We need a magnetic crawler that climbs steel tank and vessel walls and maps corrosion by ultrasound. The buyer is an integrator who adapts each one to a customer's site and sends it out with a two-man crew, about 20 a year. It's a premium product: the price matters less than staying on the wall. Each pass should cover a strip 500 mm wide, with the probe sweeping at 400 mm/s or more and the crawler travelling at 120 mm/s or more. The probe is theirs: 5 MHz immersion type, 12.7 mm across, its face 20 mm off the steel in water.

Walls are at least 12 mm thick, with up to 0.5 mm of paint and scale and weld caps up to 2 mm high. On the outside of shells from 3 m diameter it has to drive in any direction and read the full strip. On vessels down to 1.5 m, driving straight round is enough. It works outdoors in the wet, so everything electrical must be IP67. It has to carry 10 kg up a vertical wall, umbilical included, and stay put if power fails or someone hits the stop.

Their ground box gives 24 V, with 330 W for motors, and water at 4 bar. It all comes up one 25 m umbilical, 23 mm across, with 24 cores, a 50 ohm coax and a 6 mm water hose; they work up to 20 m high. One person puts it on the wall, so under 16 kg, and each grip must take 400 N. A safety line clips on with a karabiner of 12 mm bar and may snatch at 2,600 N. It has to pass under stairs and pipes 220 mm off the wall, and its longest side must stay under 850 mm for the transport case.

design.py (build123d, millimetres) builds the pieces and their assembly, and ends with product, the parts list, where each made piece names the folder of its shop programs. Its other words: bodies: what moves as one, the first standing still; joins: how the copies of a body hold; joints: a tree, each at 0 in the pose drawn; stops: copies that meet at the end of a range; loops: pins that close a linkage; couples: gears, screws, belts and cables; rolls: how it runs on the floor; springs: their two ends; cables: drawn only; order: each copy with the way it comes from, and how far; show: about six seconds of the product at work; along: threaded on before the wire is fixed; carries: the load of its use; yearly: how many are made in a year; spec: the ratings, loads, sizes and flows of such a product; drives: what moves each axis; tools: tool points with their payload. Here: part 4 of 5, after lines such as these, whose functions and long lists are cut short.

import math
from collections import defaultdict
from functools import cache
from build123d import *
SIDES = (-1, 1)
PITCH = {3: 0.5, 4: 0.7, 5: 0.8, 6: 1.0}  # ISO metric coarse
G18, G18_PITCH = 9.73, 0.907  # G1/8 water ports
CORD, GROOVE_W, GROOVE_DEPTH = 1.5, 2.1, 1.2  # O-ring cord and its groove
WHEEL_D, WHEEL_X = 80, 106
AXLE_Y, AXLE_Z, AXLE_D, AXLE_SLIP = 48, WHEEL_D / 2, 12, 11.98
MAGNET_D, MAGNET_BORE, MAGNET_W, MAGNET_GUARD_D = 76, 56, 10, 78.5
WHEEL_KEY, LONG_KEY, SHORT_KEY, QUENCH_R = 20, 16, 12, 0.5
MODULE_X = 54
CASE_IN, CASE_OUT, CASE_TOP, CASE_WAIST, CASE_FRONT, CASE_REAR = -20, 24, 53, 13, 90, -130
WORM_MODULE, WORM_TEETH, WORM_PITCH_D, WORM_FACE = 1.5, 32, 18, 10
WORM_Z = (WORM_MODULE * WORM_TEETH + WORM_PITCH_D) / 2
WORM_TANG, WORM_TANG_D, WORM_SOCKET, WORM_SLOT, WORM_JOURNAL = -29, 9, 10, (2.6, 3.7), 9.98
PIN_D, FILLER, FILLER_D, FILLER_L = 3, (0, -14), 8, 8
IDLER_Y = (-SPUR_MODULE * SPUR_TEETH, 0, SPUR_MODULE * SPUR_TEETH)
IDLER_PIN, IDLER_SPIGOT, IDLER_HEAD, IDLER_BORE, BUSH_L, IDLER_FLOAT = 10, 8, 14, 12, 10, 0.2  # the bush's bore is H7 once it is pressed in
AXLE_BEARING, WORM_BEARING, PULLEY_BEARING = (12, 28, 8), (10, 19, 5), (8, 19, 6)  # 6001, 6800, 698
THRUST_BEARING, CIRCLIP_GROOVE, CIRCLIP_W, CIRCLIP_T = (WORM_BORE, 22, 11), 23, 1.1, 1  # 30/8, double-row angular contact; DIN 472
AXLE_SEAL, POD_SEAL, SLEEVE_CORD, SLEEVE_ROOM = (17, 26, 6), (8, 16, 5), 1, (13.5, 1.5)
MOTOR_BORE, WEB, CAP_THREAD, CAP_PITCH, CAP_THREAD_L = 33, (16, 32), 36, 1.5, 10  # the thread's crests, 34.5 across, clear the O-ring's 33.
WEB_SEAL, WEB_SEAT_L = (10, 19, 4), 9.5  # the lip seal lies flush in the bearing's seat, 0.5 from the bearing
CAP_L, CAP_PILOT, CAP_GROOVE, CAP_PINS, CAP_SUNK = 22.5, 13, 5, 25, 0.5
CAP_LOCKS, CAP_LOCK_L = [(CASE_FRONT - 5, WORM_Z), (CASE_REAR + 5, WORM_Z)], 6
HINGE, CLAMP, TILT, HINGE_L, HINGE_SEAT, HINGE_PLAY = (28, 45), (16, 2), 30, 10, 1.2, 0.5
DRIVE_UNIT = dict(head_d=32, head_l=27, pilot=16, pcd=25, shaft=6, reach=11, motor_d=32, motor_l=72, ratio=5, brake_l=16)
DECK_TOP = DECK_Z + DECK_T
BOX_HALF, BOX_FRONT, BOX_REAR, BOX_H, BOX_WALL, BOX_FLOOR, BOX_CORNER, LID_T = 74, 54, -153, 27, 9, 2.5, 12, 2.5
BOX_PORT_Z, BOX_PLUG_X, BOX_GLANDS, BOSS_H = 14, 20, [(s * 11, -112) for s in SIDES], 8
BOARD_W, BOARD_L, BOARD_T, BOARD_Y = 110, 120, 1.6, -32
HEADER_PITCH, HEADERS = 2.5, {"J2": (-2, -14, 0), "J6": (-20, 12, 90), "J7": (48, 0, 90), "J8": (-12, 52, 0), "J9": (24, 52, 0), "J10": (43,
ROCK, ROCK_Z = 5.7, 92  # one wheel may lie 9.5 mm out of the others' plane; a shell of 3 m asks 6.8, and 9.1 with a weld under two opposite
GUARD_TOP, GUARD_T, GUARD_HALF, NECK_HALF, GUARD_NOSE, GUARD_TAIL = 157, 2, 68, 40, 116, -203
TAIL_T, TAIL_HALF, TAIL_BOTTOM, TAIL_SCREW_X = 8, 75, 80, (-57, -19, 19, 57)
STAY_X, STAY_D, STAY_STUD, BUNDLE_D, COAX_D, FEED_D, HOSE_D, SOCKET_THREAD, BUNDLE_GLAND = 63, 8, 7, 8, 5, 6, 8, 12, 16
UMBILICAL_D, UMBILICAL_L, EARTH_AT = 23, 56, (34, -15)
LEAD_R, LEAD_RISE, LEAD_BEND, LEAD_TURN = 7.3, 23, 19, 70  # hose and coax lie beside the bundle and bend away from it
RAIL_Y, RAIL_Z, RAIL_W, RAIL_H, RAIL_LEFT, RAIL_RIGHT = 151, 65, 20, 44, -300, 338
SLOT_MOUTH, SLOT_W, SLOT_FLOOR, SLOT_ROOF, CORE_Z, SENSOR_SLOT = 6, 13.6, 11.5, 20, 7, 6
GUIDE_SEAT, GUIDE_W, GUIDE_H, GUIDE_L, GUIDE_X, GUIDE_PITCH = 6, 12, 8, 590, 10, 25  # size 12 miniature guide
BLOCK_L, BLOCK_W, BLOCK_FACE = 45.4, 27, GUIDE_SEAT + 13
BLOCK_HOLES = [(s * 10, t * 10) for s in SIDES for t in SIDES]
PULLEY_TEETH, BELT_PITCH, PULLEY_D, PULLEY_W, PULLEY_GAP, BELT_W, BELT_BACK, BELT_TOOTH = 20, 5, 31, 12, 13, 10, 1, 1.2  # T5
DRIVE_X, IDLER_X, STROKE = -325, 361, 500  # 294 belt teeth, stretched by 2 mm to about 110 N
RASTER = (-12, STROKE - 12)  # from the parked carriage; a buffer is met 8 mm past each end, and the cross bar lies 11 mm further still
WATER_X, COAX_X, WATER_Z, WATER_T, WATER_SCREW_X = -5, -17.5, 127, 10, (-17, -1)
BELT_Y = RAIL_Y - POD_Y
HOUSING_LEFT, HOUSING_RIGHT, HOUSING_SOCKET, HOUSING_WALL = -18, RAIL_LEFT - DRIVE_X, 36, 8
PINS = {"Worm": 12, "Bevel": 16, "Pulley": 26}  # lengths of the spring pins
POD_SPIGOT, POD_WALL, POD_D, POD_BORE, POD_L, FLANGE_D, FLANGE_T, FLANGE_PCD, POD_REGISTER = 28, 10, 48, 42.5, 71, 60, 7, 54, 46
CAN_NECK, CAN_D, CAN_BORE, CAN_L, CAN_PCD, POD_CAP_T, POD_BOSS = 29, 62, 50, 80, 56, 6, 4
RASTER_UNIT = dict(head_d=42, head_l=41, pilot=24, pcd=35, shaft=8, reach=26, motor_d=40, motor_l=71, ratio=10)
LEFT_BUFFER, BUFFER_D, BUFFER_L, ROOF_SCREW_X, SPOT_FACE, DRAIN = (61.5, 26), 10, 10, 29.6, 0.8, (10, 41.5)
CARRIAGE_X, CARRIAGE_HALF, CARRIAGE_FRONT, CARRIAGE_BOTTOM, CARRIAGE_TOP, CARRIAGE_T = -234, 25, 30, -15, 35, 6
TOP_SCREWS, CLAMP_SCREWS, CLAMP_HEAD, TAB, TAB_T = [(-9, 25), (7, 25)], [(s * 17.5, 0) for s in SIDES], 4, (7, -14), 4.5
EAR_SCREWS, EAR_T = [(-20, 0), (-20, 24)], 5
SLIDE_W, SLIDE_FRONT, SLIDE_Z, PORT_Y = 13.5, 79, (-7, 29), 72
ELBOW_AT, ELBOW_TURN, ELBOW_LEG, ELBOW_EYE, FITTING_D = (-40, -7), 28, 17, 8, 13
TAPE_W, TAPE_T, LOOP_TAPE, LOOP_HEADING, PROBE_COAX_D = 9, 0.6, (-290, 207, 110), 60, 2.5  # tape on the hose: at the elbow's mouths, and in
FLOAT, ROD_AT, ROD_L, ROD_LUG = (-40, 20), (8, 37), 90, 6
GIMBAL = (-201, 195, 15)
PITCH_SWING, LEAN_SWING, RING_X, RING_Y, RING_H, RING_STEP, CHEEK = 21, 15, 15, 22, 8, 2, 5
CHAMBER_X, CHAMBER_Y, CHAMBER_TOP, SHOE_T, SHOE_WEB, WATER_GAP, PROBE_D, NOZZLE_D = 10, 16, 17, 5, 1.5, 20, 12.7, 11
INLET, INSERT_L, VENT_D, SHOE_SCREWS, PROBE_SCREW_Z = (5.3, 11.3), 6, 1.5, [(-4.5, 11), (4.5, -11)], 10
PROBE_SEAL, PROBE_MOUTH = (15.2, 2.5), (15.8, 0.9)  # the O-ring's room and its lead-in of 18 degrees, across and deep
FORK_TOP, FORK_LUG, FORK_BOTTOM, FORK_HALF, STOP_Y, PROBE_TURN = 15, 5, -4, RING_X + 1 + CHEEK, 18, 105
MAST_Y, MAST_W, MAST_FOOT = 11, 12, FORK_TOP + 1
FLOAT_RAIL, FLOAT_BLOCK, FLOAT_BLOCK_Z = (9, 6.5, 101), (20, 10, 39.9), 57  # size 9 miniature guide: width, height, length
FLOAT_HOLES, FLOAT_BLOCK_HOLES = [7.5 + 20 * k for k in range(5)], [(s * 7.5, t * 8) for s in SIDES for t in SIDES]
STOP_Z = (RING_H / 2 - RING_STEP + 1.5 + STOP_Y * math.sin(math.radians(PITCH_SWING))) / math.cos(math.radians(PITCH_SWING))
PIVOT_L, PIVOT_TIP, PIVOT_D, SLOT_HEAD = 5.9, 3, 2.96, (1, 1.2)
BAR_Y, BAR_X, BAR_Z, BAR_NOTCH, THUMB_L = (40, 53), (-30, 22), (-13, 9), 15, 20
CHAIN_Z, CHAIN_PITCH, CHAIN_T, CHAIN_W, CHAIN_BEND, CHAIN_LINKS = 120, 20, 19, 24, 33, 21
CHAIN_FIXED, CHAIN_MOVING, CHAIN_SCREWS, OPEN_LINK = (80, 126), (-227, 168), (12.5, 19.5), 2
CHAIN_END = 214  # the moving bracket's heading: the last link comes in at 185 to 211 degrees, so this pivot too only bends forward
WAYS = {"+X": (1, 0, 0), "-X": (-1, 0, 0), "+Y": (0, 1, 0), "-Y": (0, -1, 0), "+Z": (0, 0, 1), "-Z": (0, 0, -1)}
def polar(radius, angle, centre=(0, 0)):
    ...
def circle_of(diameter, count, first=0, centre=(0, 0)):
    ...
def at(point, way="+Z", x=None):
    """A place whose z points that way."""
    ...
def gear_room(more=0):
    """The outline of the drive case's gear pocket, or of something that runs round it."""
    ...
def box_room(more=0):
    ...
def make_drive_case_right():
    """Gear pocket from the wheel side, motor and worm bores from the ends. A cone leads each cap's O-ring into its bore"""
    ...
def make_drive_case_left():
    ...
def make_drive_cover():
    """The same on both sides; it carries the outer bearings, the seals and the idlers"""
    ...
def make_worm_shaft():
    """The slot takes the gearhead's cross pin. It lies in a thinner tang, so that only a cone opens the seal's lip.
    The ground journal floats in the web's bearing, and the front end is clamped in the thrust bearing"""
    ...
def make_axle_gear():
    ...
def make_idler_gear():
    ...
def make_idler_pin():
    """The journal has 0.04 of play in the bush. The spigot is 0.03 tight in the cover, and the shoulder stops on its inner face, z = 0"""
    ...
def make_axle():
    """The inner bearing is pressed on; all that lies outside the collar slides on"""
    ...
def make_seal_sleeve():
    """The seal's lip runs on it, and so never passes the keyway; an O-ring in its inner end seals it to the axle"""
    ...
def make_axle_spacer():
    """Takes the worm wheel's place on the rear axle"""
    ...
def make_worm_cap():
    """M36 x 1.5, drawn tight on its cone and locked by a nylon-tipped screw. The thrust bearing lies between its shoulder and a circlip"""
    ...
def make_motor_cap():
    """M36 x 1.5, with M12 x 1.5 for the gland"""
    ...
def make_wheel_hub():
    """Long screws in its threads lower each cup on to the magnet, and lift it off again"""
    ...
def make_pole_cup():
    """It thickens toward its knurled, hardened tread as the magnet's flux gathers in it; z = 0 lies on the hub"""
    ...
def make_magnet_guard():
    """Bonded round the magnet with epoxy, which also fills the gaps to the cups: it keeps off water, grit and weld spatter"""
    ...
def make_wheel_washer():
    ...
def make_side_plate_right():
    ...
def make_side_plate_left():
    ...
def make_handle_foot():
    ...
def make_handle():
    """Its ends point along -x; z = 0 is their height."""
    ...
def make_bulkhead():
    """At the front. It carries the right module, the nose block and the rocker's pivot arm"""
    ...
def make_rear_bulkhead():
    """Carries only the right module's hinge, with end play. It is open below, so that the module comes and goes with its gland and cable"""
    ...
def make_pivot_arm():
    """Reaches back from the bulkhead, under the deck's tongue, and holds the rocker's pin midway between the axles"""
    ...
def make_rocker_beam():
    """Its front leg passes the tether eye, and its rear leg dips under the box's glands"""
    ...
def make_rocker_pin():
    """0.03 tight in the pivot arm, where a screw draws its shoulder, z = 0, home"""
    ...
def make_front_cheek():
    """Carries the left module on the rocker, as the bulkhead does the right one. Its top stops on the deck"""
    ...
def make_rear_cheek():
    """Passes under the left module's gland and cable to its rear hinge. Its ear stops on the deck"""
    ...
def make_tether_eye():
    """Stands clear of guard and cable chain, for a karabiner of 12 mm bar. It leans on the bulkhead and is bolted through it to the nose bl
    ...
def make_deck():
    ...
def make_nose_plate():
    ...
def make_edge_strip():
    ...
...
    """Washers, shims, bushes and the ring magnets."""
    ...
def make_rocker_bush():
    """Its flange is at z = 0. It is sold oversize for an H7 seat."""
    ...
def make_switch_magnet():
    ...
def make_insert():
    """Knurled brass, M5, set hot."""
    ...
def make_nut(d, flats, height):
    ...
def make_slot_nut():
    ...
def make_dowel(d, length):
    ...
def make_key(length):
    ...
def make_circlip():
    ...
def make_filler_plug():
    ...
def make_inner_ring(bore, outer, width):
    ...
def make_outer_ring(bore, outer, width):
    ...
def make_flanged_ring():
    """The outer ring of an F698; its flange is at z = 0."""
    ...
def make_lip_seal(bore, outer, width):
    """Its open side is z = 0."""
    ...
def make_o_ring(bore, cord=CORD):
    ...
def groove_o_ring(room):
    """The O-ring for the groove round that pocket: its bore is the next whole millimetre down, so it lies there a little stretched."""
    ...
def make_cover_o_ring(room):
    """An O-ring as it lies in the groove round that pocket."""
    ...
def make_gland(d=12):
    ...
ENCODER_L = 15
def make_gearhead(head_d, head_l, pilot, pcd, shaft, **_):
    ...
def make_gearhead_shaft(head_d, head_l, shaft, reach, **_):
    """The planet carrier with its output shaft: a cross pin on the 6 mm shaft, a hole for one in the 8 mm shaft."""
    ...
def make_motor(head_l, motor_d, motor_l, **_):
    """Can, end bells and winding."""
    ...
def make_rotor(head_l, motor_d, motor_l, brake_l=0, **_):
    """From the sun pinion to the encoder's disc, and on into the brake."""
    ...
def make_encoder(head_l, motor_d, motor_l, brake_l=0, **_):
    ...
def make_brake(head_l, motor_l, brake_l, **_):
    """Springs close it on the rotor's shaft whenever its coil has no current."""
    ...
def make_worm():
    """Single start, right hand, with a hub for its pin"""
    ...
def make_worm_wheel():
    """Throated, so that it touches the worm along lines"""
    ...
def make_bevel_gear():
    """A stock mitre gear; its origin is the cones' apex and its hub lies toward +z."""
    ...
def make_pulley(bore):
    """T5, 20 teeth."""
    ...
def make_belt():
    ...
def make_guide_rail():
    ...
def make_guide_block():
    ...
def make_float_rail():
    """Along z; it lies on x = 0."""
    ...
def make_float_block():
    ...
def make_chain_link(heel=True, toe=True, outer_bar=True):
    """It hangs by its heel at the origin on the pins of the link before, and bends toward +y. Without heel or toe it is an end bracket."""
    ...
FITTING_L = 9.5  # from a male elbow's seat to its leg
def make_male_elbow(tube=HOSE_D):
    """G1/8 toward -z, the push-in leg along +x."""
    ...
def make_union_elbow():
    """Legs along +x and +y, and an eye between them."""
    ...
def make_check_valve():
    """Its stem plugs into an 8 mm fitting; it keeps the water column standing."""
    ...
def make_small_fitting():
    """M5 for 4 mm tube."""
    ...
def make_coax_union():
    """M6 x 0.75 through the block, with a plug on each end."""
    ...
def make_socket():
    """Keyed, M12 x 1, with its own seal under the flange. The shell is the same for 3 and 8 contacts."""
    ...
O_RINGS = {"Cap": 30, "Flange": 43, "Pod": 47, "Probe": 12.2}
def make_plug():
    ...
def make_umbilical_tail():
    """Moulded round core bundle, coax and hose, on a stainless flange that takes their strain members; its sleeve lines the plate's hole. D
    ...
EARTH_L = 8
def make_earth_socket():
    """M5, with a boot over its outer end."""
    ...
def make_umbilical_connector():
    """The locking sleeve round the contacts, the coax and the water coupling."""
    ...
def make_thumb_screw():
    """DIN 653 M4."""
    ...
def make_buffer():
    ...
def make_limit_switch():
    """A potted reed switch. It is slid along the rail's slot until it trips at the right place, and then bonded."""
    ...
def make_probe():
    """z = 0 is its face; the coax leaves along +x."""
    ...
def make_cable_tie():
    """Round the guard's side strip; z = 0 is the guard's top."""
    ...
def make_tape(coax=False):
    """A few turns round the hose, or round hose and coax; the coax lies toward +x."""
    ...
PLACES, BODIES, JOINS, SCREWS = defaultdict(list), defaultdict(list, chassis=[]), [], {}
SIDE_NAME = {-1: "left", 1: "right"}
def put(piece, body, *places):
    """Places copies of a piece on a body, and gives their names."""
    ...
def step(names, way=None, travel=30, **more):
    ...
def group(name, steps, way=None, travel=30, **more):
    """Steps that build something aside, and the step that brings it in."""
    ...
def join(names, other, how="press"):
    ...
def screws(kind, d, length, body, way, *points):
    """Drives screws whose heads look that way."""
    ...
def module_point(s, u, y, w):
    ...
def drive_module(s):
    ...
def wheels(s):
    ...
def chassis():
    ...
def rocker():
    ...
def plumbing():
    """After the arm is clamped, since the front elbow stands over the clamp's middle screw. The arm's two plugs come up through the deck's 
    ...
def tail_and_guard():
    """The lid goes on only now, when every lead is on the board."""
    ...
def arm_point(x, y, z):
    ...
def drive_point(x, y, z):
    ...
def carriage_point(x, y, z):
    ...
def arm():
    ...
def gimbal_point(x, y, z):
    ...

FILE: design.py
def carriage():
    car, p, g, top = "carriage", carriage_point, gimbal_point, CARRIAGE_TOP + CARRIAGE_T
    steps = [step(put("Carriage plate", car, Pos(p(0, 0, 0))), "+Y", 15), screws("Cap", 3, 8, car, "+Y", *[p(x, BLOCK_FACE + 5, z) for x, z in BLOCK_HOLES]),
             step(put("Carriage top", car, Pos(p(0, 0, CARRIAGE_TOP))), "+Z", 15), screws("Countersunk", 3, 6, car, "+Z", p(*TAB, CARRIAGE_TOP + TAB_T)),
             screws("Button", 4, 12, car, "+Z", *[p(x, y, top - SPOT_FACE) for x, y in TOP_SCREWS]), screws("Cap", 3, 20, car, "+Z", *[p(x, y, top - CLAMP_HEAD) for x, y in CLAMP_SCREWS]),
             step(put("Union elbow", car, Pos(p(*ELBOW_AT, top + FITTING_D / 2)) * Rot(0, 0, ELBOW_TURN)), "+Z", 10),
             screws("Cap", 3, 16, car, "+Z", p(*ELBOW_SCREW, top + FITTING_D / 2 + 4))]
    face = WATER_GAP - GIMBAL[2]
    block = put("Water chamber", "chamber", Pos(GIMBAL))
    chamber = [step(block), step(join(put("Insert", "chamber", Pos(g(*INLET, CHAMBER_TOP))), block), "+Z", 8), step(put("Gimbal ring", "ring", Pos(GIMBAL)), "-Z", 25),
               step(put("Wear shoe", "chamber", Pos(g(0, 0, -GIMBAL[2]))), "-Z", 8), screws("Button", 3, 8, "chamber", "-Z", *[g(x, y, SHOE_T - SHOE_WEB - GIMBAL[2]) for x, y in SHOE_SCREWS])]
    for way in ("-Y", "+Y"):
        chamber.append(step(put("Pivot screw", "ring", at(g(0, WAYS[way][1] * RING_Y, 0), way)), way, 12))
    chamber += [step(put("Probe O-ring", "chamber", Pos(g(0, 0, CHAMBER_TOP - PROBE_SEAL[1] + CORD / 2))), "+Z", 6), step(put("Small fitting", "chamber", Pos(g(*INLET, CHAMBER_TOP))), "+Z", 8),
                step(put("Probe", "chamber", Pos(g(0, 0, face)) * Rot(0, 0, PROBE_TURN)), "+Z", 30), screws("Set", 3, 8, "chamber", "-Y", g(0, -PROBE_D / 2 - 8, PROBE_SCREW_Z))]
    on_mast = lambda z: Pos(g(-FORK_HALF, MAST_Y, z)) * Rot(0, 0, 180)
    holder = [step(put("Probe fork", "fork", Pos(GIMBAL))), *group("gimbal", chamber, "+Y", 65)]
    for way in ("-X", "+X"):
        holder.append(step(put("Pivot screw", "fork", at(g(WAYS[way][0] * FORK_HALF, 0, 0), way)), way, 12))
    holder += [screws("Set", 3, 8, "fork", "-X", *[g(-FORK_HALF, s * STOP_Y, STOP_Z) for s in SIDES]),  # the pitch stops
               step(put("Float rail", "fork", on_mast(MAST_FOOT)), "-X", 10),
               screws("Cap", 3, 8, "fork", "-X", *[g(3.5 - FORK_HALF - FLOAT_RAIL[1], MAST_Y, MAST_FOOT + z) for z in FLOAT_HOLES]),
               step(put("Float block", car, on_mast(FLOAT_BLOCK_Z)), "+Z", 81), step(put("Float spring", "fork", Pos(g(*ROD_SPOT, FORK_TOP))), "+Z", 10),
               *group("slide", [step(put("Slide body", car, Pos(p(0, 0, 0)))), step(put("Male elbow", car, at(p(SLIDE_X, PORT_Y, SLIDE_Z[1]), "+Z", "-X")), "+Z", 8),
                                step(put("Small fitting", car, at(p(*OUTLET), OUTLET_WAY)), OUTLET_WAY, 8)], "-X", 25),
               screws("Cap", 3, 16, car, "-X", *[p(SLIDE_LEFT, y, z) for y, z in SLIDE_SCREWS]),
               step(put("Guide rod", "fork", Pos(g(*ROD_SPOT, FORK_TOP + ROD_L))), "+Z", 105)]
    return steps + [*group("probe holder", holder, "+Y", 30), screws("Cap", 4, 12, car, "+Y", *[p(x, CARRIAGE_FRONT + EAR_T, z) for x, z in EAR_SCREWS])]


def chain_line(bends):
    """The chain's pivots and its links' headings, from the fixed end."""
    pivots, headings = [CHAIN_FIXED], []
    for bend in bends:
        headings.append(bend + (headings[-1] if headings else 0))
        pivots.append(polar(CHAIN_PITCH, headings[-1], pivots[-1]))
    return pivots, headings


@cache
def chain_bends(travel):
    """The angle at each pivot: a straight run, links that lie on their stops, and a straight run to the carriage."""
    start, span = 1 + travel / 2 / CHAIN_PITCH, 190 / CHAIN_BEND
    for _ in range(300):
        bends = [CHAIN_BEND * max(0, min(k + 1, start + span) - max(k, start)) for k in range(CHAIN_LINKS)]
        x, y = chain_line(bends)[0][-1]
        start += (CHAIN_MOVING[0] + travel - x) / 60
        span += (y - CHAIN_MOVING[1]) / 17 / (CHAIN_LINKS + 1 - start - span)
    return bends


PIVOTS, HEADINGS = chain_line(chain_bends(0))


def chain():
    seat_z = CHAIN_Z - CHAIN_W / 2 + 3.8
    steps = [step(put("Chain fixed end", "chassis", Pos(CHAIN_FIXED[0] - CHAIN_PITCH, CHAIN_FIXED[1], CHAIN_Z)), "+Z", 30),
             screws("Countersunk", 3, 10, "chassis", "+Z", *[(x, y, seat_z) for x, y in CHAIN_FIXED_SCREWS]),
             step(put("Chain moving end", "carriage", Pos(*CHAIN_MOVING, CHAIN_Z) * Rot(0, 0, CHAIN_END)), "+Z", 30),
             screws("Countersunk", 3, 10, "carriage", "+Z", *[carriage_point(x, y, seat_z - RAIL_Z) for x, y in CHAIN_MOVING_SCREWS])]
    for k, (pivot, heading) in enumerate(zip(PIVOTS, HEADINGS)):
        steps.append(step(put("Open chain link" if k == OPEN_LINK else "Chain link", f"link {k + 1}", Pos(*pivot, CHAIN_Z) * Rot(0, 0, heading)), in_place="opened"))
    return steps


def elbow_mouth(turn, out=0):
    """A point on one of the union elbow's legs, and the way out of it."""
    return carriage_point(*polar(ELBOW_LEG + out, ELBOW_TURN + turn, ELBOW_AT), CARRIAGE_TOP + CARRIAGE_T + FITTING_D / 2), (*polar(1, ELBOW_TURN + turn), 0)


def loop_tape(along, aside=0):
    return (*polar(aside, LOOP_HEADING + 90, polar(along - TAPE_W / 2, LOOP_HEADING, LOOP_TAPE)), LOOP_TAPE[2]), (*polar(1, LOOP_HEADING), 0)


def tapes():
    return [step(put("Hose tape", "carriage", *[at(*elbow_mouth(turn), "+Z") for turn in (0, 90)]), in_place="wound"),
            step(put("Coax tape", "carriage", at(*loop_tape(0), "+Z") * Rot(0, 0, -90)), in_place="wound")]


ORDER = [*chassis(), *rocker(), *drive_module(-1), *drive_module(1), *wheels(-1), *wheels(1), *arm(), *plumbing(), *carriage(), *chain(), *tapes(), *tail_and_guard()]


if __name__ == "__main__":
    assembly = Compound(children=[
        *[place * make_nose_block() for place in PLACES["Nose block"]],  # Nose block
        *[place * make_nose_arch() for place in PLACES["Nose arch"]],  # Nose arch
        *[place * make_water_block() for place in PLACES["Water block"]],  # Water block
        *[place * make_dowel(5, 12) for place in PLACES["Dowel 5x12"]],  # Dowel 5x12
        *[place * make_bulkhead() for place in PLACES["Bulkhead"]],  # Bulkhead
        *[place * make_rear_bulkhead() for place in PLACES["Rear bulkhead"]],  # Rear bulkhead
        *[place * make_pivot_arm() for place in PLACES["Pivot arm"]],  # Pivot arm
        *[place * make_rocker_beam() for place in PLACES["Rocker beam"]],  # Rocker beam
        *[place * make_rocker_bush() for place in PLACES["Rocker bush"]],  # Rocker bush
        *[place * make_rocker_pin() for place in PLACES["Rocker pin"]],  # Rocker pin
        *[place * make_front_cheek() for place in PLACES["Front cheek"]],  # Front cheek
        *[place * make_rear_cheek() for place in PLACES["Rear cheek"]],  # Rear cheek
        *[place * make_deck() for place in PLACES["Deck"]],  # Deck
        *[place * make_nose_plate() for place in PLACES["Nose plate"]],  # Nose plate
        *[place * make_tether_eye() for place in PLACES["Tether eye"]],  # Tether eye
        *[place * make_edge_strip() for place in PLACES["Edge strip"]],  # Edge strip
        *[place * make_male_elbow() for place in PLACES["Male elbow"]],  # Male elbow
        *[place * make_male_elbow(FEED_D) for place in PLACES["Feed elbow"]],  # Feed elbow
        *[place * make_coax_union() for place in PLACES["Coax union"]],  # Coax union
        *[place * make_check_valve() for place in PLACES["Check valve"]],  # Check valve
        *[place * make_junction_box() for place in PLACES["Junction box"]],  # Junction box
        *[place * make_gland() for place in PLACES["Gland"]],  # Gland
        *[place * make_socket() for place in PLACES["Socket"]],  # Socket
        *[place * make_plug() for place in PLACES["Plug"]],  # Plug
        *[place * make_socket() for place in PLACES["Signal socket"]],  # Signal socket
        *[place * make_plug() for place in PLACES["Signal plug"]],  # Signal plug
        *[place * make_terminal_board() for place in PLACES["Terminal board"]],  # Terminal board
        *[place * make_drive_case_left() for place in PLACES["Drive case left"]],  # Drive case left
        *[place * make_gearhead(**DRIVE_UNIT) for place in PLACES["Drive gearhead"]],  # Drive gearhead
        *[place * make_gearhead_shaft(**DRIVE_UNIT) for place in PLACES["Drive gearhead shaft"]],  # Drive gearhead shaft
        *[place * make_motor(**DRIVE_UNIT) for place in PLACES["Drive motor"]],  # Drive motor
        *[place * make_rotor(**DRIVE_UNIT) for place in PLACES["Drive rotor"]],  # Drive rotor
        *[place * make_encoder(**DRIVE_UNIT) for place in PLACES["Drive encoder"]],  # Drive encoder
        *[place * make_brake(**DRIVE_UNIT) for place in PLACES["Drive brake"]],  # Drive brake
        *[place * make_worm_shaft() for place in PLACES["Worm shaft"]],  # Worm shaft
        *[place * make_worm() for place in PLACES["Worm"]],  # Worm
        *[place * make_ring(0.6 * PIN_D, PIN_D, PINS["Worm"]) for place in PLACES["Worm pin"]],  # Worm pin
        *[place * make_inner_ring(*WORM_BEARING) for place in PLACES["Worm bearing inner ring"]],  # Worm bearing inner ring
        *[place * make_outer_ring(*WORM_BEARING) for place in PLACES["Worm bearing outer ring"]],  # Worm bearing outer ring
        *[place * make_inner_ring(*THRUST_BEARING) for place in PLACES["Thrust bearing inner ring"]],  # Thrust bearing inner ring
        *[place * make_outer_ring(*THRUST_BEARING) for place in PLACES["Thrust bearing outer ring"]],  # Thrust bearing outer ring
        *[place * make_lip_seal(WORM_JOURNAL, *WEB_SEAL[1:]) for place in PLACES["Web seal"]],  # Web seal
        *[place * make_screw("ISO4762", 3, 20) for place in PLACES["Web screw"]],  # Web screw
        *[place * make_ring(4.3, 12, 1) for place in PLACES["Thrust washer"]],  # Thrust washer
        *[place * make_circlip() for place in PLACES["Circlip"]],  # Circlip
        *[place * make_worm_cap() for place in PLACES["Worm cap"]],  # Worm cap
        *[place * make_o_ring(O_RINGS["Cap"]) for place in PLACES["Cap O-ring"]],  # Cap O-ring
        *[place * make_motor_cap() for place in PLACES["Motor cap"]],  # Motor cap
        *[place * make_screw("ISO4026", 4, CAP_LOCK_L) for place in PLACES["Cap lock"]],  # Cap lock
        *[place * make_filler_plug() for place in PLACES["Filler plug"]],  # Filler plug
        *[place * make_drive_cover() for place in PLACES["Drive cover"]],  # Drive cover
        *[place * make_axle() for place in PLACES["Axle"]],  # Axle
        *[place * make_inner_ring(*AXLE_BEARING) for place in PLACES["Axle bearing inner ring"]],  # Axle bearing inner ring
        *[place * make_outer_ring(*AXLE_BEARING) for place in PLACES["Axle bearing outer ring"]],  # Axle bearing outer ring
        *[place * make_key(SHORT_KEY) for place in PLACES["Short key"]],  # Short key
        *[place * make_key(LONG_KEY) for place in PLACES["Long key"]],  # Long key
        *[place * make_worm_wheel() for place in PLACES["Worm wheel"]],  # Worm wheel
        *[place * make_axle_gear() for place in PLACES["Axle gear"]],  # Axle gear
        *[place * make_lip_seal(*AXLE_SEAL) for place in PLACES["Axle seal"]],  # Axle seal
        *[place * make_axle_spacer() for place in PLACES["Axle spacer"]],  # Axle spacer
        *[place * make_idler_gear() for place in PLACES["Idler gear"]],  # Idler gear
        *[place * make_ring(IDLER_PIN, IDLER_BORE, BUSH_L) for place in PLACES["Idler bush"]],  # Idler bush
        *[place * make_idler_pin() for place in PLACES["Idler pin"]],  # Idler pin
        *[place * make_cover_o_ring(gear_room) for place in PLACES["Cover O-ring"]],  # Cover O-ring
        *[place * make_dowel(4, 10) for place in PLACES["Dowel 4x10"]],  # Dowel 4x10
        *[place * make_side_plate_left() for place in PLACES["Side plate left"]],  # Side plate left
        *[place * make_handle() for place in PLACES["Handle"]],  # Handle
        *[place * make_handle_foot() for place in PLACES["Handle foot"]],  # Handle foot
        *[place * make_shoulder_screw(8, HINGE_L, 6, 11, 13, 5.5) for place in PLACES["Hinge screw"]],  # Hinge screw
        *[place * make_ring(6.4, 17, 3) for place in PLACES["Clamp washer"]],  # Clamp washer
        *[place * make_drive_case_right() for place in PLACES["Drive case right"]],  # Drive case right
        *[place * make_side_plate_right() for place in PLACES["Side plate right"]],  # Side plate right
        *[place * make_wheel_hub() for place in PLACES["Wheel hub"]],  # Wheel hub
        *[place * make_ring(MAGNET_BORE, MAGNET_D, MAGNET_W) for place in PLACES["Ring magnet"]],  # Ring magnet
        *[place * make_magnet_guard() for place in PLACES["Magnet guard"]],  # Magnet guard
        *[place * make_pole_cup() for place in PLACES["Pole cup"]],  # Pole cup
        *[place * make_o_ring(AXLE_D, SLEEVE_CORD) for place in PLACES["Sleeve O-ring"]],  # Sleeve O-ring
        *[place * make_seal_sleeve() for place in PLACES["Seal sleeve"]],  # Seal sleeve
        *[place * make_key(WHEEL_KEY) for place in PLACES["Wheel key"]],  # Wheel key
        *[place * make_wheel_washer() for place in PLACES["Wheel washer"]],  # Wheel washer
        *[place * make_rail() for place in PLACES["Rail"]],  # Rail
        *[place * make_guide_rail() for place in PLACES["Guide rail"]],  # Guide rail
        *[place * make_guide_block() for place in PLACES["Guide block"]],  # Guide block
        *[place * make_belt_clamp() for place in PLACES["Belt clamp"]],  # Belt clamp
        *[place * make_switch_magnet() for place in PLACES["Switch magnet"]],  # Switch magnet
        *[place * make_slot_nut() for place in PLACES["Slot nut"]],  # Slot nut
        *[place * make_limit_switch() for place in PLACES["Limit switch"]],  # Limit switch
        *[place * make_drive_housing() for place in PLACES["Drive housing"]],  # Drive housing
        *[place * make_buffer() for place in PLACES["Buffer"]],  # Buffer
        *[place * make_pod_tube() for place in PLACES["Pod tube"]],  # Pod tube
        *[place * make_gearhead(**RASTER_UNIT) for place in PLACES["Raster gearhead"]],  # Raster gearhead
        *[place * make_gearhead_shaft(**RASTER_UNIT) for place in PLACES["Raster gearhead shaft"]],  # Raster gearhead shaft
        *[place * make_motor(**RASTER_UNIT) for place in PLACES["Raster motor"]],  # Raster motor
        *[place * make_rotor(**RASTER_UNIT) for place in PLACES["Raster rotor"]],  # Raster rotor
        *[place * make_encoder(**RASTER_UNIT) for place in PLACES["Raster encoder"]],  # Raster encoder
        *[place * make_screw("ISO4762", 3, 10) for place in PLACES["Sealing screw"]],  # Sealing screw
        *[place * make_lip_seal(*POD_SEAL) for place in PLACES["Pod seal"]],  # Pod seal
        *[place * make_bevel_gear() for place in PLACES["Bevel gear"]],  # Bevel gear
        *[place * make_ring(0.6 * PIN_D, PIN_D, PINS["Bevel"]) for place in PLACES["Bevel pin"]],  # Bevel pin
        *[place * make_o_ring(O_RINGS["Flange"]) for place in PLACES["Flange O-ring"]],  # Flange O-ring
        *[place * make_pod_can() for place in PLACES["Pod can"]],  # Pod can
        *[place * make_pod_cap() for place in PLACES["Pod cap"]],  # Pod cap
        *[place * make_o_ring(O_RINGS["Pod"]) for place in PLACES["Pod O-ring"]],  # Pod O-ring
        *[place * make_pulley_carrier() for place in PLACES["Pulley carrier"]],  # Pulley carrier
        *[place * make_pulley_shaft() for place in PLACES["Pulley shaft"]],  # Pulley shaft
        *[place * make_inner_ring(*PULLEY_BEARING) for place in PLACES["Flanged bearing inner ring"]],  # Flanged bearing inner ring
        *[place * make_flanged_ring() for place in PLACES["Flanged bearing outer ring"]],  # Flanged bearing outer ring
        *[place * make_pulley(PULLEY_BEARING[0]) for place in PLACES["Drive pulley"]],  # Drive pulley
        *[place * make_ring(0.6 * PIN_D, PIN_D, PINS["Pulley"]) for place in PLACES["Pulley pin"]],  # Pulley pin
        *[place * make_ring(8.05, 11, 0.5) for place in PLACES["Shim"]],  # Shim
        *[place * make_idler_housing() for place in PLACES["Idler housing"]],  # Idler housing
        *[place * make_pulley(PULLEY_BEARING[1] - 0.01) for place in PLACES["Idler pulley"]],  # Idler pulley
        *[place * make_inner_ring(*PULLEY_BEARING) for place in PLACES["Pulley bearing inner ring"]],  # Pulley bearing inner ring
        *[place * make_outer_ring(*PULLEY_BEARING) for place in PLACES["Pulley bearing outer ring"]],  # Pulley bearing outer ring
        *[place * make_idler_axle() for place in PLACES["Idler axle"]],  # Idler axle
        *[place * make_belt() for place in PLACES["Belt"]],  # Belt
        *[place * make_belt_keeper() for place in PLACES["Belt keeper"]],  # Belt keeper
        *[place * make_idler_cover() for place in PLACES["Idler cover"]],  # Idler cover
        *[place * make_housing_cover() for place in PLACES["Housing cover"]],  # Housing cover
        *[place * make_bracket_arm() for place in PLACES["Bracket arm"]],  # Bracket arm
        *[place * make_bracket_finger() for place in PLACES["Bracket finger"]],  # Bracket finger
        *[place * make_cross_bar() for place in PLACES["Cross bar"]],  # Cross bar
        *[place * make_thumb_screw() for place in PLACES["Thumb screw"]],  # Thumb screw
        *[place * make_clamp_plate() for place in PLACES["Clamp plate"]],  # Clamp plate
        *[place * make_carriage_plate() for place in PLACES["Carriage plate"]],  # Carriage plate
        *[place * make_carriage_top() for place in PLACES["Carriage top"]],  # Carriage top
        *[place * make_union_elbow() for place in PLACES["Union elbow"]],  # Union elbow
        *[place * make_water_chamber() for place in PLACES["Water chamber"]],  # Water chamber
        *[place * make_insert() for place in PLACES["Insert"]],  # Insert
        *[place * make_wear_shoe() for place in PLACES["Wear shoe"]],  # Wear shoe
        *[place * make_gimbal_ring() for place in PLACES["Gimbal ring"]],  # Gimbal ring
        *[place * make_pivot_screw() for place in PLACES["Pivot screw"]],  # Pivot screw
        *[place * make_o_ring(O_RINGS["Probe"]) for place in PLACES["Probe O-ring"]],  # Probe O-ring
        *[place * make_small_fitting() for place in PLACES["Small fitting"]],  # Small fitting
        *[place * make_probe() for place in PLACES["Probe"]],  # Probe
        *[place * make_probe_fork() for place in PLACES["Probe fork"]],  # Probe fork
        *[place * make_slide_body() for place in PLACES["Slide body"]],  # Slide body
        *[place * make_float_rail() for place in PLACES["Float rail"]],  # Float rail
        *[place * make_float_block() for place in PLACES["Float block"]],  # Float block
        *[place * make_float_spring() for place in PLACES["Float spring"]],  # Float spring
        *[place * make_shoulder_screw(6, ROD_L, 5, 9.5, 10, 4.5) for place in PLACES["Guide rod"]],  # Guide rod

        *[place * make_chain_link(heel=False) for place in PLACES["Chain fixed end"]],  # Chain fixed end
        *[place * make_chain_link(toe=False) for place in PLACES["Chain moving end"]],  # Chain moving end
        *[place * make_chain_link() for place in PLACES["Chain link"]],  # Chain link
        *[place * make_chain_link(outer_bar=False) for place in PLACES["Open chain link"]],  # Open chain link
        *[place * make_gland(BUNDLE_GLAND) for place in PLACES["Umbilical gland"]],  # Umbilical gland
        *[place * make_tail_stay() for place in PLACES["Tail stay"]],  # Tail stay
        *[place * make_tail_plate() for place in PLACES["Tail plate"]],  # Tail plate
        *[place * make_umbilical_tail() for place in PLACES["Umbilical tail"]],  # Umbilical tail
        *[place * make_umbilical_connector() for place in PLACES["Umbilical connector"]],  # Umbilical connector
        *[place * make_earth_socket() for place in PLACES["Earth socket"]],  # Earth socket
        *[place * make_cover_o_ring(box_room) for place in PLACES["Lid O-ring"]],  # Lid O-ring
        *[place * make_lid() for place in PLACES["Lid"]],  # Lid
        *[place * make_guard() for place in PLACES["Guard"]],  # Guard
        *[place * make_nut(4, 7, 5) for place in PLACES["Lock nut M4"]],  # Lock nut M4
        *[place * make_tape() for place in PLACES["Hose tape"]],  # Hose tape
        *[place * make_tape(coax=True) for place in PLACES["Coax tape"]],  # Coax tape
        *[place * make_cable_tie() for place in PLACES["Cable tie"]],  # Cable tie
        *[place * make_screw("ISO7380", 3, 6) for place in PLACES["Button screw M3x6"]],  # Button screw M3x6
        *[place * make_screw("ISO7380", 3, 8) for place in PLACES["Button screw M3x8"]],  # Button screw M3x8
        *[place * make_screw("ISO7380", 4, 10) for place in PLACES["Button screw M4x10"]],  # Button screw M4x10
        *[place * make_screw("ISO7380", 4, 12) for place in PLACES["Button screw M4x12"]],  # Button screw M4x12
        *[place * make_screw("ISO7380", 4, 16) for place in PLACES["Button screw M4x16"]],  # Button screw M4x16
        *[place * make_screw("ISO7380", 4, 8) for place in PLACES["Button screw M4x8"]],  # Button screw M4x8
        *[place * make_screw("ISO7380", 5, 12) for place in PLACES["Button screw M5x12"]],  # Button screw M5x12
        *[place * make_screw("ISO7380", 5, 14) for place in PLACES["Button screw M5x14"]],  # Button screw M5x14
        *[place * make_screw("ISO7380", 6, 16) for place in PLACES["Button screw M6x16"]],  # Button screw M6x16
        *[place * make_screw("ISO4762", 3, 10) for place in PLACES["Cap screw M3x10"]],  # Cap screw M3x10
        *[place * make_screw("ISO4762", 3, 12) for place in PLACES["Cap screw M3x12"]],  # Cap screw M3x12
        *[place * make_screw("ISO4762", 3, 16) for place in PLACES["Cap screw M3x16"]],  # Cap screw M3x16
        *[place * make_screw("ISO4762", 3, 20) for place in PLACES["Cap screw M3x20"]],  # Cap screw M3x20
        *[place * make_screw("ISO4762", 3, 8) for place in PLACES["Cap screw M3x8"]],  # Cap screw M3x8
        *[place * make_screw("ISO4762", 4, 12) for place in PLACES["Cap screw M4x12"]],  # Cap screw M4x12
        *[place * make_screw("ISO4762", 4, 8) for place in PLACES["Cap screw M4x8"]],  # Cap screw M4x8
        *[place * make_screw("ISO4762", 6, 20) for place in PLACES["Cap screw M6x20"]],  # Cap screw M6x20
        *[place * make_screw("ISO4762", 6, 40) for place in PLACES["Cap screw M6x40"]],  # Cap screw M6x40
        *[place * make_screw("ISO10642", 3, 10) for place in PLACES["Countersunk screw M3x10"]],  # Countersunk screw M3x10
        *[place * make_screw("ISO10642", 3, 25) for place in PLACES["Countersunk screw M3x25"]],  # Countersunk screw M3x25
        *[place * make_screw("ISO10642", 3, 6) for place in PLACES["Countersunk screw M3x6"]],  # Countersunk screw M3x6
        *[place * make_screw("ISO10642", 4, 10) for place in PLACES["Countersunk screw M4x10"]],  # Countersunk screw M4x10
        *[place * make_screw("ISO10642", 4, 12) for place in PLACES["Countersunk screw M4x12"]],  # Countersunk screw M4x12
        *[place * make_screw("ISO10642", 4, 16) for place in PLACES["Countersunk screw M4x16"]],  # Countersunk screw M4x16
        *[place * make_screw("ISO10642", 4, 25) for place in PLACES["Countersunk screw M4x25"]],  # Countersunk screw M4x25
        *[place * make_screw("ISO10642", 5, 12) for place in PLACES["Countersunk screw M5x12"]],  # Countersunk screw M5x12
        *[place * make_screw("ISO10642", 5, 16) for place in PLACES["Countersunk screw M5x16"]],  # Countersunk screw M5x16
        *[place * make_screw("ISO10642", 5, 20) for place in PLACES["Countersunk screw M5x20"]],  # Countersunk screw M5x20
        *[place * make_screw("ISO10642", 6, 16) for place in PLACES["Countersunk screw M6x16"]],  # Countersunk screw M6x16
        *[place * make_screw("ISO4026", 3, 8) for place in PLACES["Set screw M3x8"]],  # Set screw M3x8
    ])

BLACK, GREY, YELLOW, BRIGHT, STEEL = "black anodised", "dark grey anodised", "#f0dc14 paint", "aluminium", "stainless steel"
AL, SHEET, POM, STAINLESS, GEAR_STEEL = "aluminium 6061-T6", "aluminium 5052-H32", "acetal (POM)", "stainless steel 316", "case-hardening steel 16MnCr5"


def thread(d, start, end, male=False, pitch=None):
    return {"male": male, "d": d, "pitch": pitch or PITCH[d], "from": list(start), "to": list(end)}


def stud(d, length, pitch=None, start=0):
    return [thread(d, (0, 0, -start), (0, 0, -start - length), True, pitch)]


def made(material, finish, *names):
    return {name: {"folder": name.lower().replace(" ", "_"), "material": material, "finish": finish} for name in names}


def bought(name, material, finish, grams=None, threads=None):
    return {"bought": name, "material": material, "finish": finish, **({"grams": grams} if grams else {}), **({"threads": threads} if threads else {})}


def gearmotor_pieces(name, title, unit, grams):
    mounts = [thread(3, (x, y, 0), (x, y, -6)) for x, y in circle_of(unit["pcd"], 4, 45)]
    parts, finishes = ("gearhead", "gearhead shaft", "motor", "rotor", "encoder", "brake"), (STEEL, STEEL, "blackened steel", "copper", "black plastic", STEEL)
    return {f"{name} {part}": bought(title, "steel", finish, mass, mounts if part == "gearhead" else None) for part, finish, mass in zip(parts, finishes, grams)}


def cap_threads():
    return [thread(CAP_THREAD, (0, y, WORM_Z), (0, y - t * CAP_THREAD_L, WORM_Z), pitch=CAP_PITCH) for y, t in ((CASE_FRONT, 1), (CASE_REAR, -1))]


GUIDE, FLOAT_GUIDE = "stainless miniature linear guide MGN12H, 590 long", "stainless miniature linear guide MGN9H, 101 long"
UMBILICAL = "moulded umbilical tail, 24 contacts, coax and water"
PIECES = {
    **made(AL, GREY, "Drive case left", "Drive case right", "Side plate left", "Side plate right", "Deck", "Nose plate", "Lid", "Junction box", "Clamp plate"),
    **made(AL, BLACK, "Drive cover", "Worm cap", "Motor cap", "Bulkhead", "Rear bulkhead", "Nose block", "Water block", "Drive housing", "Housing cover", "Pod tube", "Pod can", "Pod cap",
           "Idler housing", "Idler cover", "Bracket arm", "Bracket finger", "Cross bar", "Carriage plate", "Carriage top", "Probe fork", "Gimbal ring",
           "Pivot arm", "Rocker beam", "Front cheek", "Rear cheek"),
    **made(AL, BRIGHT, "Wheel hub", "Magnet guard", "Axle spacer", "Handle foot", "Pulley carrier", "Belt clamp", "Slide body", "Tail stay"),
    **made(AL, YELLOW, "Tail plate", "Nose arch"), **made("stainless steel 17-4PH", YELLOW, "Tether eye"), **made(SHEET, YELLOW, "Guard"), **made("aluminium 6063-T6", BLACK, "Handle"), **made("aluminium 6063-T6", BRIGHT, "Rail"),
    **made(STAINLESS, STEEL, "Axle", "Seal sleeve", "Wheel washer", "Worm shaft", "Idler pin", "Pulley shaft", "Idler axle", "Pivot screw", "Rocker pin"),
    **made(GEAR_STEEL, "steel", "Axle gear", "Idler gear"), **made("mild steel S235", "nickel", "Pole cup"), **made(POM, "black plastic", "Edge strip", "Wear shoe"),
    **made(POM, "grey plastic", "Water chamber"), **made("stainless steel 304", STEEL, "Float spring", "Belt keeper"), **made("FR4", "green plastic", "Terminal board"),
    **{name: {"bought": f"{standard} M{d}x{length}", "material": "stainless steel", "finish": STEEL} for name, (standard, d, length) in SCREWS.items()},
    **{f"{name} bearing {ring} ring": {"bought": f"BEARING {code}", "material": "stainless steel"} for name, code in (("Axle", 6001), ("Worm", 6800), ("Pulley", 698)) for ring in ("inner", "outer")},
    **{f"Flanged bearing {ring} ring": bought("flanged ball bearing F698-2RS, 8 x 19 x 6", "stainless steel", STEEL) for ring in ("inner", "outer")},
    **{f"Thrust bearing {ring} ring": bought("double-row angular-contact ball bearing 30/8-2RS, 8 x 22 x 11", "steel", STEEL) for ring in ("inner", "outer")},
    **{f"{name} pin": bought(f"spring pin ISO 8752 {PIN_D} x {length}", "stainless steel", STEEL) for name, length in PINS.items()},
    **{f"Dowel {size}": {"bought": f"ISO2338 {size}", "material": "stainless steel"} for size in ("4x10", "5x12")},
    **{f"{name} O-ring": {"bought": f"ORING {bore}x{CORD}"} for name, bore in O_RINGS.items()},
    **gearmotor_pieces("Drive", "servo gearmotor 24 V 90 W, 0.14 N m at 6000 rpm, planetary 5:1, encoder 500 lines, spring-applied brake 24 V 2.4 W 0.1 N m", DRIVE_UNIT, (80, 40, 190, 80, 20, 40)),
    **gearmotor_pieces("Raster", "servo gearmotor 24 V 150 W, 0.18 N m, planetary 10:1, encoder 500 lines", RASTER_UNIT, (170, 90, 330, 150, 25)),
    # A stock set for centres of 33 and 32:1. Its flanks carry 140 MPa in climbing and 250 at peak torque, where the bronze bears 425.
    "Worm": bought("precision worm, module 1.5, one start, hardened and ground, bore 8", "hardened steel", "steel"),
    "Worm wheel": bought("throated precision worm wheel CuSn12, module 1.5, 32 teeth, bore 12 with two keyways", "bronze", "bronze"),
    "Thrust washer": bought("wide washer ISO 7093 M4", "stainless steel", STEEL), "Circlip": {**bought("circlip DIN 472 22 x 1", "spring steel", "blackened steel"), "flexible": True},
    "Filler plug": bought("screw plug DIN 906 M8 x 1", "stainless steel", STEEL, threads=stud(FILLER_D, FILLER_L, 1)),
    "Cover O-ring": bought(groove_o_ring(gear_room), "rubber NBR", "black rubber"), "Lid O-ring": bought("O-ring NBR 200 x 1.5", "rubber NBR", "black rubber"),
    "Sleeve O-ring": {"bought": f"ORING {AXLE_D}x{SLEEVE_CORD}"},
    "Axle seal": bought("double-lip seal NBR 17 x 26 x 6", "rubber NBR", "black rubber", 4), "Pod seal": bought("lip seal NBR 8 x 16 x 5", "rubber NBR", "black rubber", 2),
    **{f"{name} key": bought(f"parallel key DIN 6885 A 4 x 4 x {length}", "steel C45", "steel") for name, length in (("Long", LONG_KEY), ("Short", SHORT_KEY))},
    "Wheel key": bought(f"parallel key DIN 6885 A 4 x 4 x {WHEEL_KEY}", "stainless steel", STEEL),
    "Lock nut M4": {"bought": "ISO10511 M4", "material": "stainless steel"}, "Gland": {"bought": "GLAND M12"}, "Umbilical gland": {"bought": f"GLAND M{BUNDLE_GLAND}"},
    "Idler bush": bought("sintered bronze bush 10 x 12 x 10", "bronze", "bronze"),
    "Rocker bush": bought("flanged polymer plain bearing 16 x 18 x 12", "PA6", "dark grey plastic"),
    "Shim": bought("shim washer 8 x 11 x 0.5", "stainless steel", STEEL), "Clamp washer": bought("thick washer DIN 7349 M6", "stainless steel", STEEL),
    "Ring magnet": bought("neodymium ring magnet N48, 76 x 56 x 10, axial, nickel-plated", "neodymium", "nickel", 156),
    "Switch magnet": bought("neodymium disc magnet N42, 8 x 1", "neodymium", "nickel", 0.4),
    "Hinge screw": bought("shoulder screw ISO 7379 8 x 10, M6", "stainless steel", STEEL, threads=stud(6, 11, start=HINGE_L)),
    "Cap lock": bought("set screw M4 x 6 with nylon tip", "stainless steel", STEEL, threads=stud(4, CAP_LOCK_L)), "Insert": {"bought": f"INSERT M5x{INSERT_L}"},
    "Sealing screw": bought("self-sealing socket screw M3 x 10, O-ring under the head", "stainless steel", STEEL, threads=stud(3, 10)),
    "Web screw": bought("self-sealing socket screw M3 x 20, O-ring under the head", "stainless steel", STEEL, threads=stud(3, 20)),
    "Web seal": bought("lip seal NBR 10 x 19 x 4", "rubber NBR", "black rubber", 2),
    "Guide rod": bought("shoulder screw ISO 7379 6 x 90, M5", "stainless steel", STEEL, threads=stud(5, 9.5, start=ROD_L)),
    "Thumb screw": bought("knurled screw DIN 653 M4 x 20", "stainless steel", STEEL, threads=stud(4, THUMB_L)),
    "Slot nut": bought("slot nut M5 for a 6 mm slot", "stainless steel", STEEL, threads=[thread(5, (0, 0, 1.7), (0, 0, -3))]),
    "Buffer": bought("rubber buffer 10 x 10 with M4 stud, cut to 4.5", "rubber NBR", "black rubber", 2, stud(4, 4.5)),
    "Bevel gear": bought("hardened mitre gear, nickel-plated, module 1.25, 20 teeth, bore 8", "steel", "nickel"),
    "Drive pulley": bought("timing pulley T5, 20 teeth, bore 8", "aluminium", BRIGHT),
    "Idler pulley": bought("timing pulley T5, 20 teeth, bore 19 K7", "aluminium", BRIGHT),
    "Belt": bought("timing belt T5 x 10, stainless cord, open length 1470", "TPU", "dark grey plastic", 33),
    "Guide rail": bought(GUIDE, "stainless steel", STEEL, 380), "Guide block": bought(GUIDE, "stainless steel", STEEL, 54, [thread(3, (x, BLOCK_FACE, z), (x, BLOCK_FACE - 3.5, z)) for x, z in BLOCK_HOLES]),
    "Float rail": bought(FLOAT_GUIDE, "stainless steel", STEEL, 38),
    "Float block": bought(FLOAT_GUIDE, "stainless steel", STEEL, 26, [thread(3, (FLOAT_BLOCK[1], y, z), (FLOAT_BLOCK[1] - 3, y, z)) for y, z in FLOAT_BLOCK_HOLES]),
    "Chain link": bought("energy chain link 16 x 16, pitch 20, R35", "PA6-GF30", "black plastic"), "Open chain link": bought("energy chain link 16 x 16, pitch 20, outer bar off", "PA6-GF30", "black plastic"),
    "Chain fixed end": bought("energy chain end bracket with pins", "PA6-GF30", "black plastic"), "Chain moving end": bought("energy chain end bracket with holes", "PA6-GF30", "black plastic"),
    **{name: bought(f"push-in elbow G1/8 for {d} mm tube", "acetal (POM)", "#1e8fe0 plastic", 8, stud(G18, 4.5, G18_PITCH)) for name, d in (("Male elbow", HOSE_D), ("Feed elbow", FEED_D))},
    "Union elbow": bought("push-in union elbow for 8 mm tube", "acetal (POM)", "#1e8fe0 plastic", 7), "Check valve": bought("plug-in non-return valve for 8 mm tube", "acetal (POM)", "#4aa8ec plastic", 5),
    "Small fitting": bought("push-in fitting M5 for 4 mm tube", "stainless steel", STEEL, 3, stud(5, 4)),
    "Coax union": bought("coaxial bulkhead union 50 ohm, with plugs", "stainless steel", STEEL, 6, stud(6, WATER_T, 0.75)),
    "Socket": bought("keyed push-pull socket IP68, 8 contacts of 5 A", "stainless steel", STEEL, 9, stud(SOCKET_THREAD, BOX_WALL, 1)), "Plug": bought("keyed push-pull plug IP68, 8 contacts of 5 A", "stainless steel", STEEL, 14),
    "Signal socket": bought("keyed push-pull socket IP68, 3 contacts of 5 A", "stainless steel", STEEL, 9, stud(SOCKET_THREAD, BOX_WALL, 1)),
    "Signal plug": bought("keyed push-pull plug IP68, 3 contacts of 5 A", "stainless steel", STEEL, 14),
    "Umbilical tail": bought(UMBILICAL, "PVC", "#4b5468 plastic", 60), "Umbilical connector": bought(UMBILICAL, "acetal (POM)", "#b4643c plastic", 70),
    "Earth socket": bought("panel socket M5 for a 2 mm plug, with boot", "brass", "black plastic", 3, stud(5, TAIL_T)),
    "Limit switch": bought("potted reed switch 30 V 0.1 A", "PA6", "black plastic", 2), "Probe": bought("ultrasonic immersion probe 5 MHz, 12.7 mm", "stainless steel", STEEL, 22),
    "Cable tie": {**bought("cable tie 2.5 x 100", "PA6", "white plastic"), "flexible": True},
    **{f"{name} tape": {**bought(f"PVC tape, {TAPE_W} wide", "PVC", "#ecdc50 plastic"), "flexible": True} for name in ("Hose", "Coax")},
}
PLANNED = {"Drive case left": cap_threads(), "Drive case right": cap_threads(),
           **{cap: [thread(CAP_THREAD, (0, 0, CAP_L), (0, 0, CAP_PILOT), True, CAP_PITCH)] for cap in ("Worm cap", "Motor cap")},
           "Junction box": [thread(4, (s * STAY_X, BOX_REAR, BOX_PORT_Z), (s * STAY_X, BOX_REAR + STAY_STUD + 1, BOX_PORT_Z)) for s in SIDES],
           "Tail stay": stud(4, STAY_STUD - 1.5, start=1.5), "Pivot screw": stud(4, PIVOT_L - 1.2, start=1.2),
           "Probe fork": [thread(4, (s * FORK_HALF, 0, 0), (s * (FORK_HALF - CHEEK), 0, 0)) for s in SIDES],
           "Gimbal ring": [thread(4, (0, s * RING_Y, 0), (0, s * (RING_Y - CHEEK), 0)) for s in SIDES]}
for name, threads in PLANNED.items():
    PIECES[name]["threads"] = threads


def joint(name, kind, base, moves, point, axis, **more):
    return {"name": name, "type": kind, "on": base, "moves": moves, "at": list(point), "axis": list(WAYS.get(axis, axis)), **more}


def copy_on(piece, body):
    return next(name for name in BODIES[body] if name.rpartition("-")[0] == piece)


def mesh(follows, drive, ratio, first, second, **more):
    """Two turning bodies whose joints bear their names."""
    return {"follows": follows, "drive": drive, "ratio": ratio, "between": [copy_on(first, follows), copy_on(second, drive)], **more}


JOINTS = [joint("rocker", "hinge", "chassis", "rocker", (0, 0, ROCK_Z), "+X", range=[-ROCK, ROCK], lifted=True, holds_by="load")]
STOPS = [{"joint": "rocker", "at": s * ROCK, "between": [cheek, "Deck-1"]} for s, cheek in zip(SIDES, ("Rear cheek-1", "Front cheek-1"))]
COUPLES, DRIVES = [], []
for s, side in SIDE_NAME.items():
    module, front, rear, worm, rotor = (f"{side} {name}" for name in ("module", "front wheel", "rear wheel", "worm", "rotor"))
    base, plate = ("rocker", "Front cheek-1") if s < 0 else ("chassis", "Bulkhead-1")
    train = [(front, "Axle gear", AXLE_Y), *[(f"{side} idler {k + 1}", "Idler gear", IDLER_Y[k]) for k in (2, 1, 0)], (rear, "Axle gear", -AXLE_Y)]
    JOINTS += [joint(f"{side} tilt", "hinge", base, module, module_point(s, HINGE[0], 0, HINGE[1]), (0, s, 0), range=[0, TILT], lifted=True,
                     holds_by=[copy_on("Clamp washer", module), plate]),
               *[joint(body, "hinge", module, body, (s * WHEEL_X, y, AXLE_Z), "-X") for body, _, y in train],
               *[joint(body, "hinge", module, body, module_point(s, 0, AXLE_Y, WORM_Z), "+Y") for body in (worm, rotor)]]
    COUPLES += [*[mesh(b[0], a[0], -1, b[1], a[1]) for a, b in zip(train, train[1:])], mesh(worm, front, -WORM_TEETH, "Worm", "Worm wheel"),
                mesh(rotor, worm, DRIVE_UNIT["ratio"], "Drive rotor", "Drive gearhead shaft", unit=True)]
    # 0.14 N m x 160, through 0.85 of the gearhead and 0.55 of the greased worm: 10.5 N m; the amplifier's limit is set to 16.
    # Climbing with 10 kg asks 5.4, and the seconds of steering meanwhile 11 on a wet wall and 14 on a dry one. The brake holds 0.1 x 160 = 16 N m.
    # 25 m of umbilical leave 21.5 V at rated torque: 5350 rpm, 140 mm/s.
    DRIVES.append({"joint": front, "by": [copy_on("Drive motor", module), copy_on("Drive rotor", rotor)], "rated": 10, "peak": 16, "speed": 200, "brake": True})
    STOPS += [{"joint": f"{side} tilt", "at": end, "between": [copy_on("Cap screw M6x20", module), plate]} for end in (0, TILT)]
JOINTS += [joint("raster", "slide", "chassis", "carriage", carriage_point(0, GUIDE_SEAT + GUIDE_H, 0), "+X", range=list(RASTER)),
           joint("pulley", "hinge", "chassis", "pulley", drive_point(0, BELT_Y, 0), "+Y"), joint("idler pulley", "hinge", "chassis", "idler pulley", arm_point(IDLER_X, 0, 0), "+Y"),
           *[joint(body, "hinge", "chassis", body, drive_point(HOUSING_RIGHT, 0, 0), "+X") for body in ("raster pinion", "raster rotor")],
           joint("float", "slide", "carriage", "fork", (GIMBAL[0] - FORK_HALF - FLOAT_RAIL[1], GIMBAL[1] + MAST_Y, GIMBAL[2] + FLOAT_BLOCK_Z), "+Z", range=list(FLOAT), lifted=True),
           joint("pitch", "hinge", "fork", "ring", GIMBAL, "+X", range=[-PITCH_SWING, PITCH_SWING], lifted=True, holds_by="load"),
           joint("lean", "hinge", "ring", "chamber", GIMBAL, "+Y", range=[-LEAN_SWING, LEAN_SWING], lifted=True, holds_by="load"),
           *[joint(f"link {k + 1}", "hinge", f"link {k}" if k else "chassis", f"link {k + 1}", (*PIVOTS[k], CHAIN_Z), "+Z", range=[-bend - 2, CHAIN_BEND + 2 - bend], limp=True)
             for k, bend in enumerate(chain_bends(0))]]
COUPLES += [{"follows": "pulley", "drive": "raster", "ratio": 360 / PULLEY_TEETH / BELT_PITCH, "between": ["Drive pulley-1", "Belt clamp-1"], "belt": "Belt-1"},
            {"follows": "idler pulley", "drive": "pulley", "between": ["Idler pulley-1", "Drive pulley-1"], "belt": "Belt-1"},
            mesh("raster pinion", "pulley", -1, "Bevel gear", "Bevel gear"), mesh("raster rotor", "raster pinion", RASTER_UNIT["ratio"], "Raster rotor", "Raster gearhead shaft", unit=True)]
# 0.18 N m x 10, through 0.81 of the gearhead and 0.97 of the bevels, on a radius of 15.9: 89 N, and 149 at 10 A; 3000 rpm gives 500 mm/s
DRIVES.append({"joint": "raster", "by": ["Raster motor-1", "Raster rotor-1"], "rated": 89, "peak": 145, "speed": 500})
STOPS += [{"joint": "float", "at": FLOAT[0], "between": ["Guide rod-1", "Slide body-1"]}, {"joint": "float", "at": FLOAT[1], "between": ["Probe fork-1", "Carriage plate-1"]},
          {"joint": "pitch", "at": -PITCH_SWING, "between": ["Gimbal ring-1", "Set screw M3x8-2"]}, {"joint": "pitch", "at": PITCH_SWING, "between": ["Gimbal ring-1", "Set screw M3x8-3"]},
          *[{"joint": "lean", "at": s * LEAN_SWING, "between": ["Water chamber-1", "Gimbal ring-1"]} for s in SIDES]]


def cable(d, finish, *points):
    """Points are (body, place) or (body, place, way); a missing way follows the neighbours."""
    places = [Vector(point[1]) for point in points]
    ways = [Vector(WAYS.get(point[2], point[2])) if len(point) > 2 else
            (places[min(k + 1, len(places) - 1)] - places[k]).normalized() + (places[k] - places[max(k - 1, 0)]).normalized() for k, point in enumerate(points)]
    return {"d": d, "finish": finish, "through": [[point[0], list(place), list(way.normalized())] for point, place, way in zip(points, places, ways)]}


def fixed(*points):
    return [("chassis", *(point if isinstance(point[0], tuple) else (point,))) for point in points]


def through_chain(first, lift):
    """The middle of each link from that one on."""
    return [(f"link {k + 1}", (*polar(CHAIN_PITCH / 2, HEADINGS[k], PIVOTS[k]), CHAIN_Z + lift), (*polar(1, HEADINGS[k]), 0)) for k in range(first, CHAIN_LINKS)]


def tail_lead(s):
    """From the connector along the bundle, out under the rear window and forward under the guard's side strip."""
    def point(out, y, turn):
        (x, z), (forward, aside) = polar(out, LEAD_RISE), polar(1, turn)
        dx, dz = polar(aside, LEAD_RISE)
        return (s * x, y, PORT_Z + z), (s * dx, forward, dz)

    bent = polar(LEAD_BEND, 180 - LEAD_TURN, (LEAD_R + LEAD_BEND, GUARD_TAIL))
    return fixed(point(LEAD_R, GUARD_TAIL - UMBILICAL_L, 0), point(LEAD_R, GUARD_TAIL, 0), point(*bent, LEAD_TURN), point(42, -177, LEAD_TURN), point(57.5, -160, 15),
                 ((s * 60, -120, 149), "+Y"), ((s * 60, 25, 149), "+Y"), ((s * 52, 56, 148), (-s * 0.75, 1, 0)))


def header(name, pins, way):
    """A lead comes down that way on to the middle of one of the board's headers."""
    x, y, angle = HEADERS[name]
    return (*polar(HEADER_PITCH * (pins - 1) / 2, angle, (x, y + BOARD_Y)), DECK_TOP + BOSS_H + BOARD_T + 8.5), (*way, -0.7)


PORT_Z, MOTOR_Z, NOSE_ELBOW_Y = DECK_TOP + BOX_PORT_Z, AXLE_Z + WORM_Z, GUARD_NOSE + WATER_T + FITTING_L
POD_END = RAIL_LEFT + POD_L + CAN_L + POD_CAP_T + POD_BOSS
HOSE, LEAD_COLOUR, SLOT_Y, SLOT_Z = "#dfe6ee plastic", "black rubber", RAIL_Y - RAIL_W / 2 + SENSOR_SLOT / 2, RAIL_Z + SENSOR_SLOT / 2
# Supply: the ground box gives 24 V, 20 A through the umbilical. Its three fused servo amplifiers (10 A peak) feed the motors; its latching stop
#   button cuts their supply and the pump, and opens the brake loop. The 24 V, 0.5 A logic rail stays on.
# The umbilical's motor cores end on J1, its supply and signal cores on J2, and its brake loop on J10.
# Brakes: 24 V, 0.1 A each from the logic rail, through fuse F1 and the loop, in which lie the stop button and the amplifiers' ready contacts.
#   They close on a stop, a fault, a loss of power or a parted umbilical.
# 5 V, 0.3 A: converter U3 on the terminal board, for three encoders and the line drivers U1 and U2 (RS-422 to the ground box).
# Left and right drive: motor, encoder and brake share a screened 6 mm cable through a gland, to J3/J6 and J4/J7.
# Raster drive: motor and encoder share a screened 6 mm cable between two plugs, two contacts to each motor core, to J5/J8.
# Limit switches: two 3 mm leads in the rail's rear slot, potted into the right-hand plug, where their returns join, to J9. Both leave the slot to the right
#   of the nose block, so the harness comes and goes with the arm. J9 and that plug have three contacts, and so cannot be swapped with the raster drive's.
# Probe: 50 ohm coax from the umbilical through the nose union and the chain. Water: 4 bar, beside it.
# Earth: a 2.5 mm lead beside the umbilical bonds the tail plate to the ground box.
CABLES = [
    *[cable(6, LEAD_COLOUR, *[(f"{side} module", (s * MODULE_X, y, MOTOR_Z), "-Y") for y in (WEB[0] - DRIVE_UNIT["head_l"] - DRIVE_UNIT["motor_l"] - ENCODER_L - DRIVE_UNIT["brake_l"], CASE_REAR - 25)],
            *fixed(((s * (MODULE_X + BOX_GLANDS[1][0]) / 2, -177, MOTOR_Z), (-s, 0, 0)), ((s * BOX_GLANDS[1][0], -155, 72), "+Y"), ((s * BOX_GLANDS[1][0], -131, 72), "+Y"),
                   ((*BOX_GLANDS[s > 0], 91), "+Z"), ((*BOX_GLANDS[s > 0], 121), "+Z"))) for s, side in SIDE_NAME.items()],
    *[cable(4, "red plastic", *fixed(((*BOX_GLANDS[s > 0], 121), "+Z"), ((s * 22, -105, 134), (s, 0.5, 0)), ((s * 60, -78, 132), "+Y"), ((s * 48, -62, 128), (-s, 0.2, 0)))) for s in SIDES],
    cable(BUNDLE_D, "grey plastic", *fixed(((0, GUARD_TAIL - UMBILICAL_L, PORT_Z), "+Y"), ((0, BOX_REAR + 20, PORT_Z), "+Y"), ((0, BOARD_Y - BOARD_L / 2, PORT_Z + 1), "+Y"))),
    cable(4, "grey plastic", *fixed(((0, BOX_REAR + BOX_WALL, PORT_Z), "+Y"), ((0, BOX_REAR + 30, PORT_Z), "+Y"), ((3, -92, 135), (0.2, 1, 0)), ((13, -60, 135), (0.3, 1, 0)), header("J2", 16, (0.2, 1)))),
    cable(2, "grey plastic", *fixed(((0, BOX_REAR + BOX_WALL, PORT_Z), "+Y"), ((0, BOX_REAR + 30, PORT_Z), "+Y"), ((12, -92, 135), (0.6, 1, 0)), ((35, -60, 135), (0.7, 1, 0)), header("J10", 2, (0.5, 1)))),
    cable(2.5, LEAD_COLOUR, *fixed(*[((EARTH_AT[0] + x, GUARD_TAIL - y, PORT_Z + EARTH_AT[1]), "-Y") for x, y in ((0, EARTH_L), (4, 125))])),
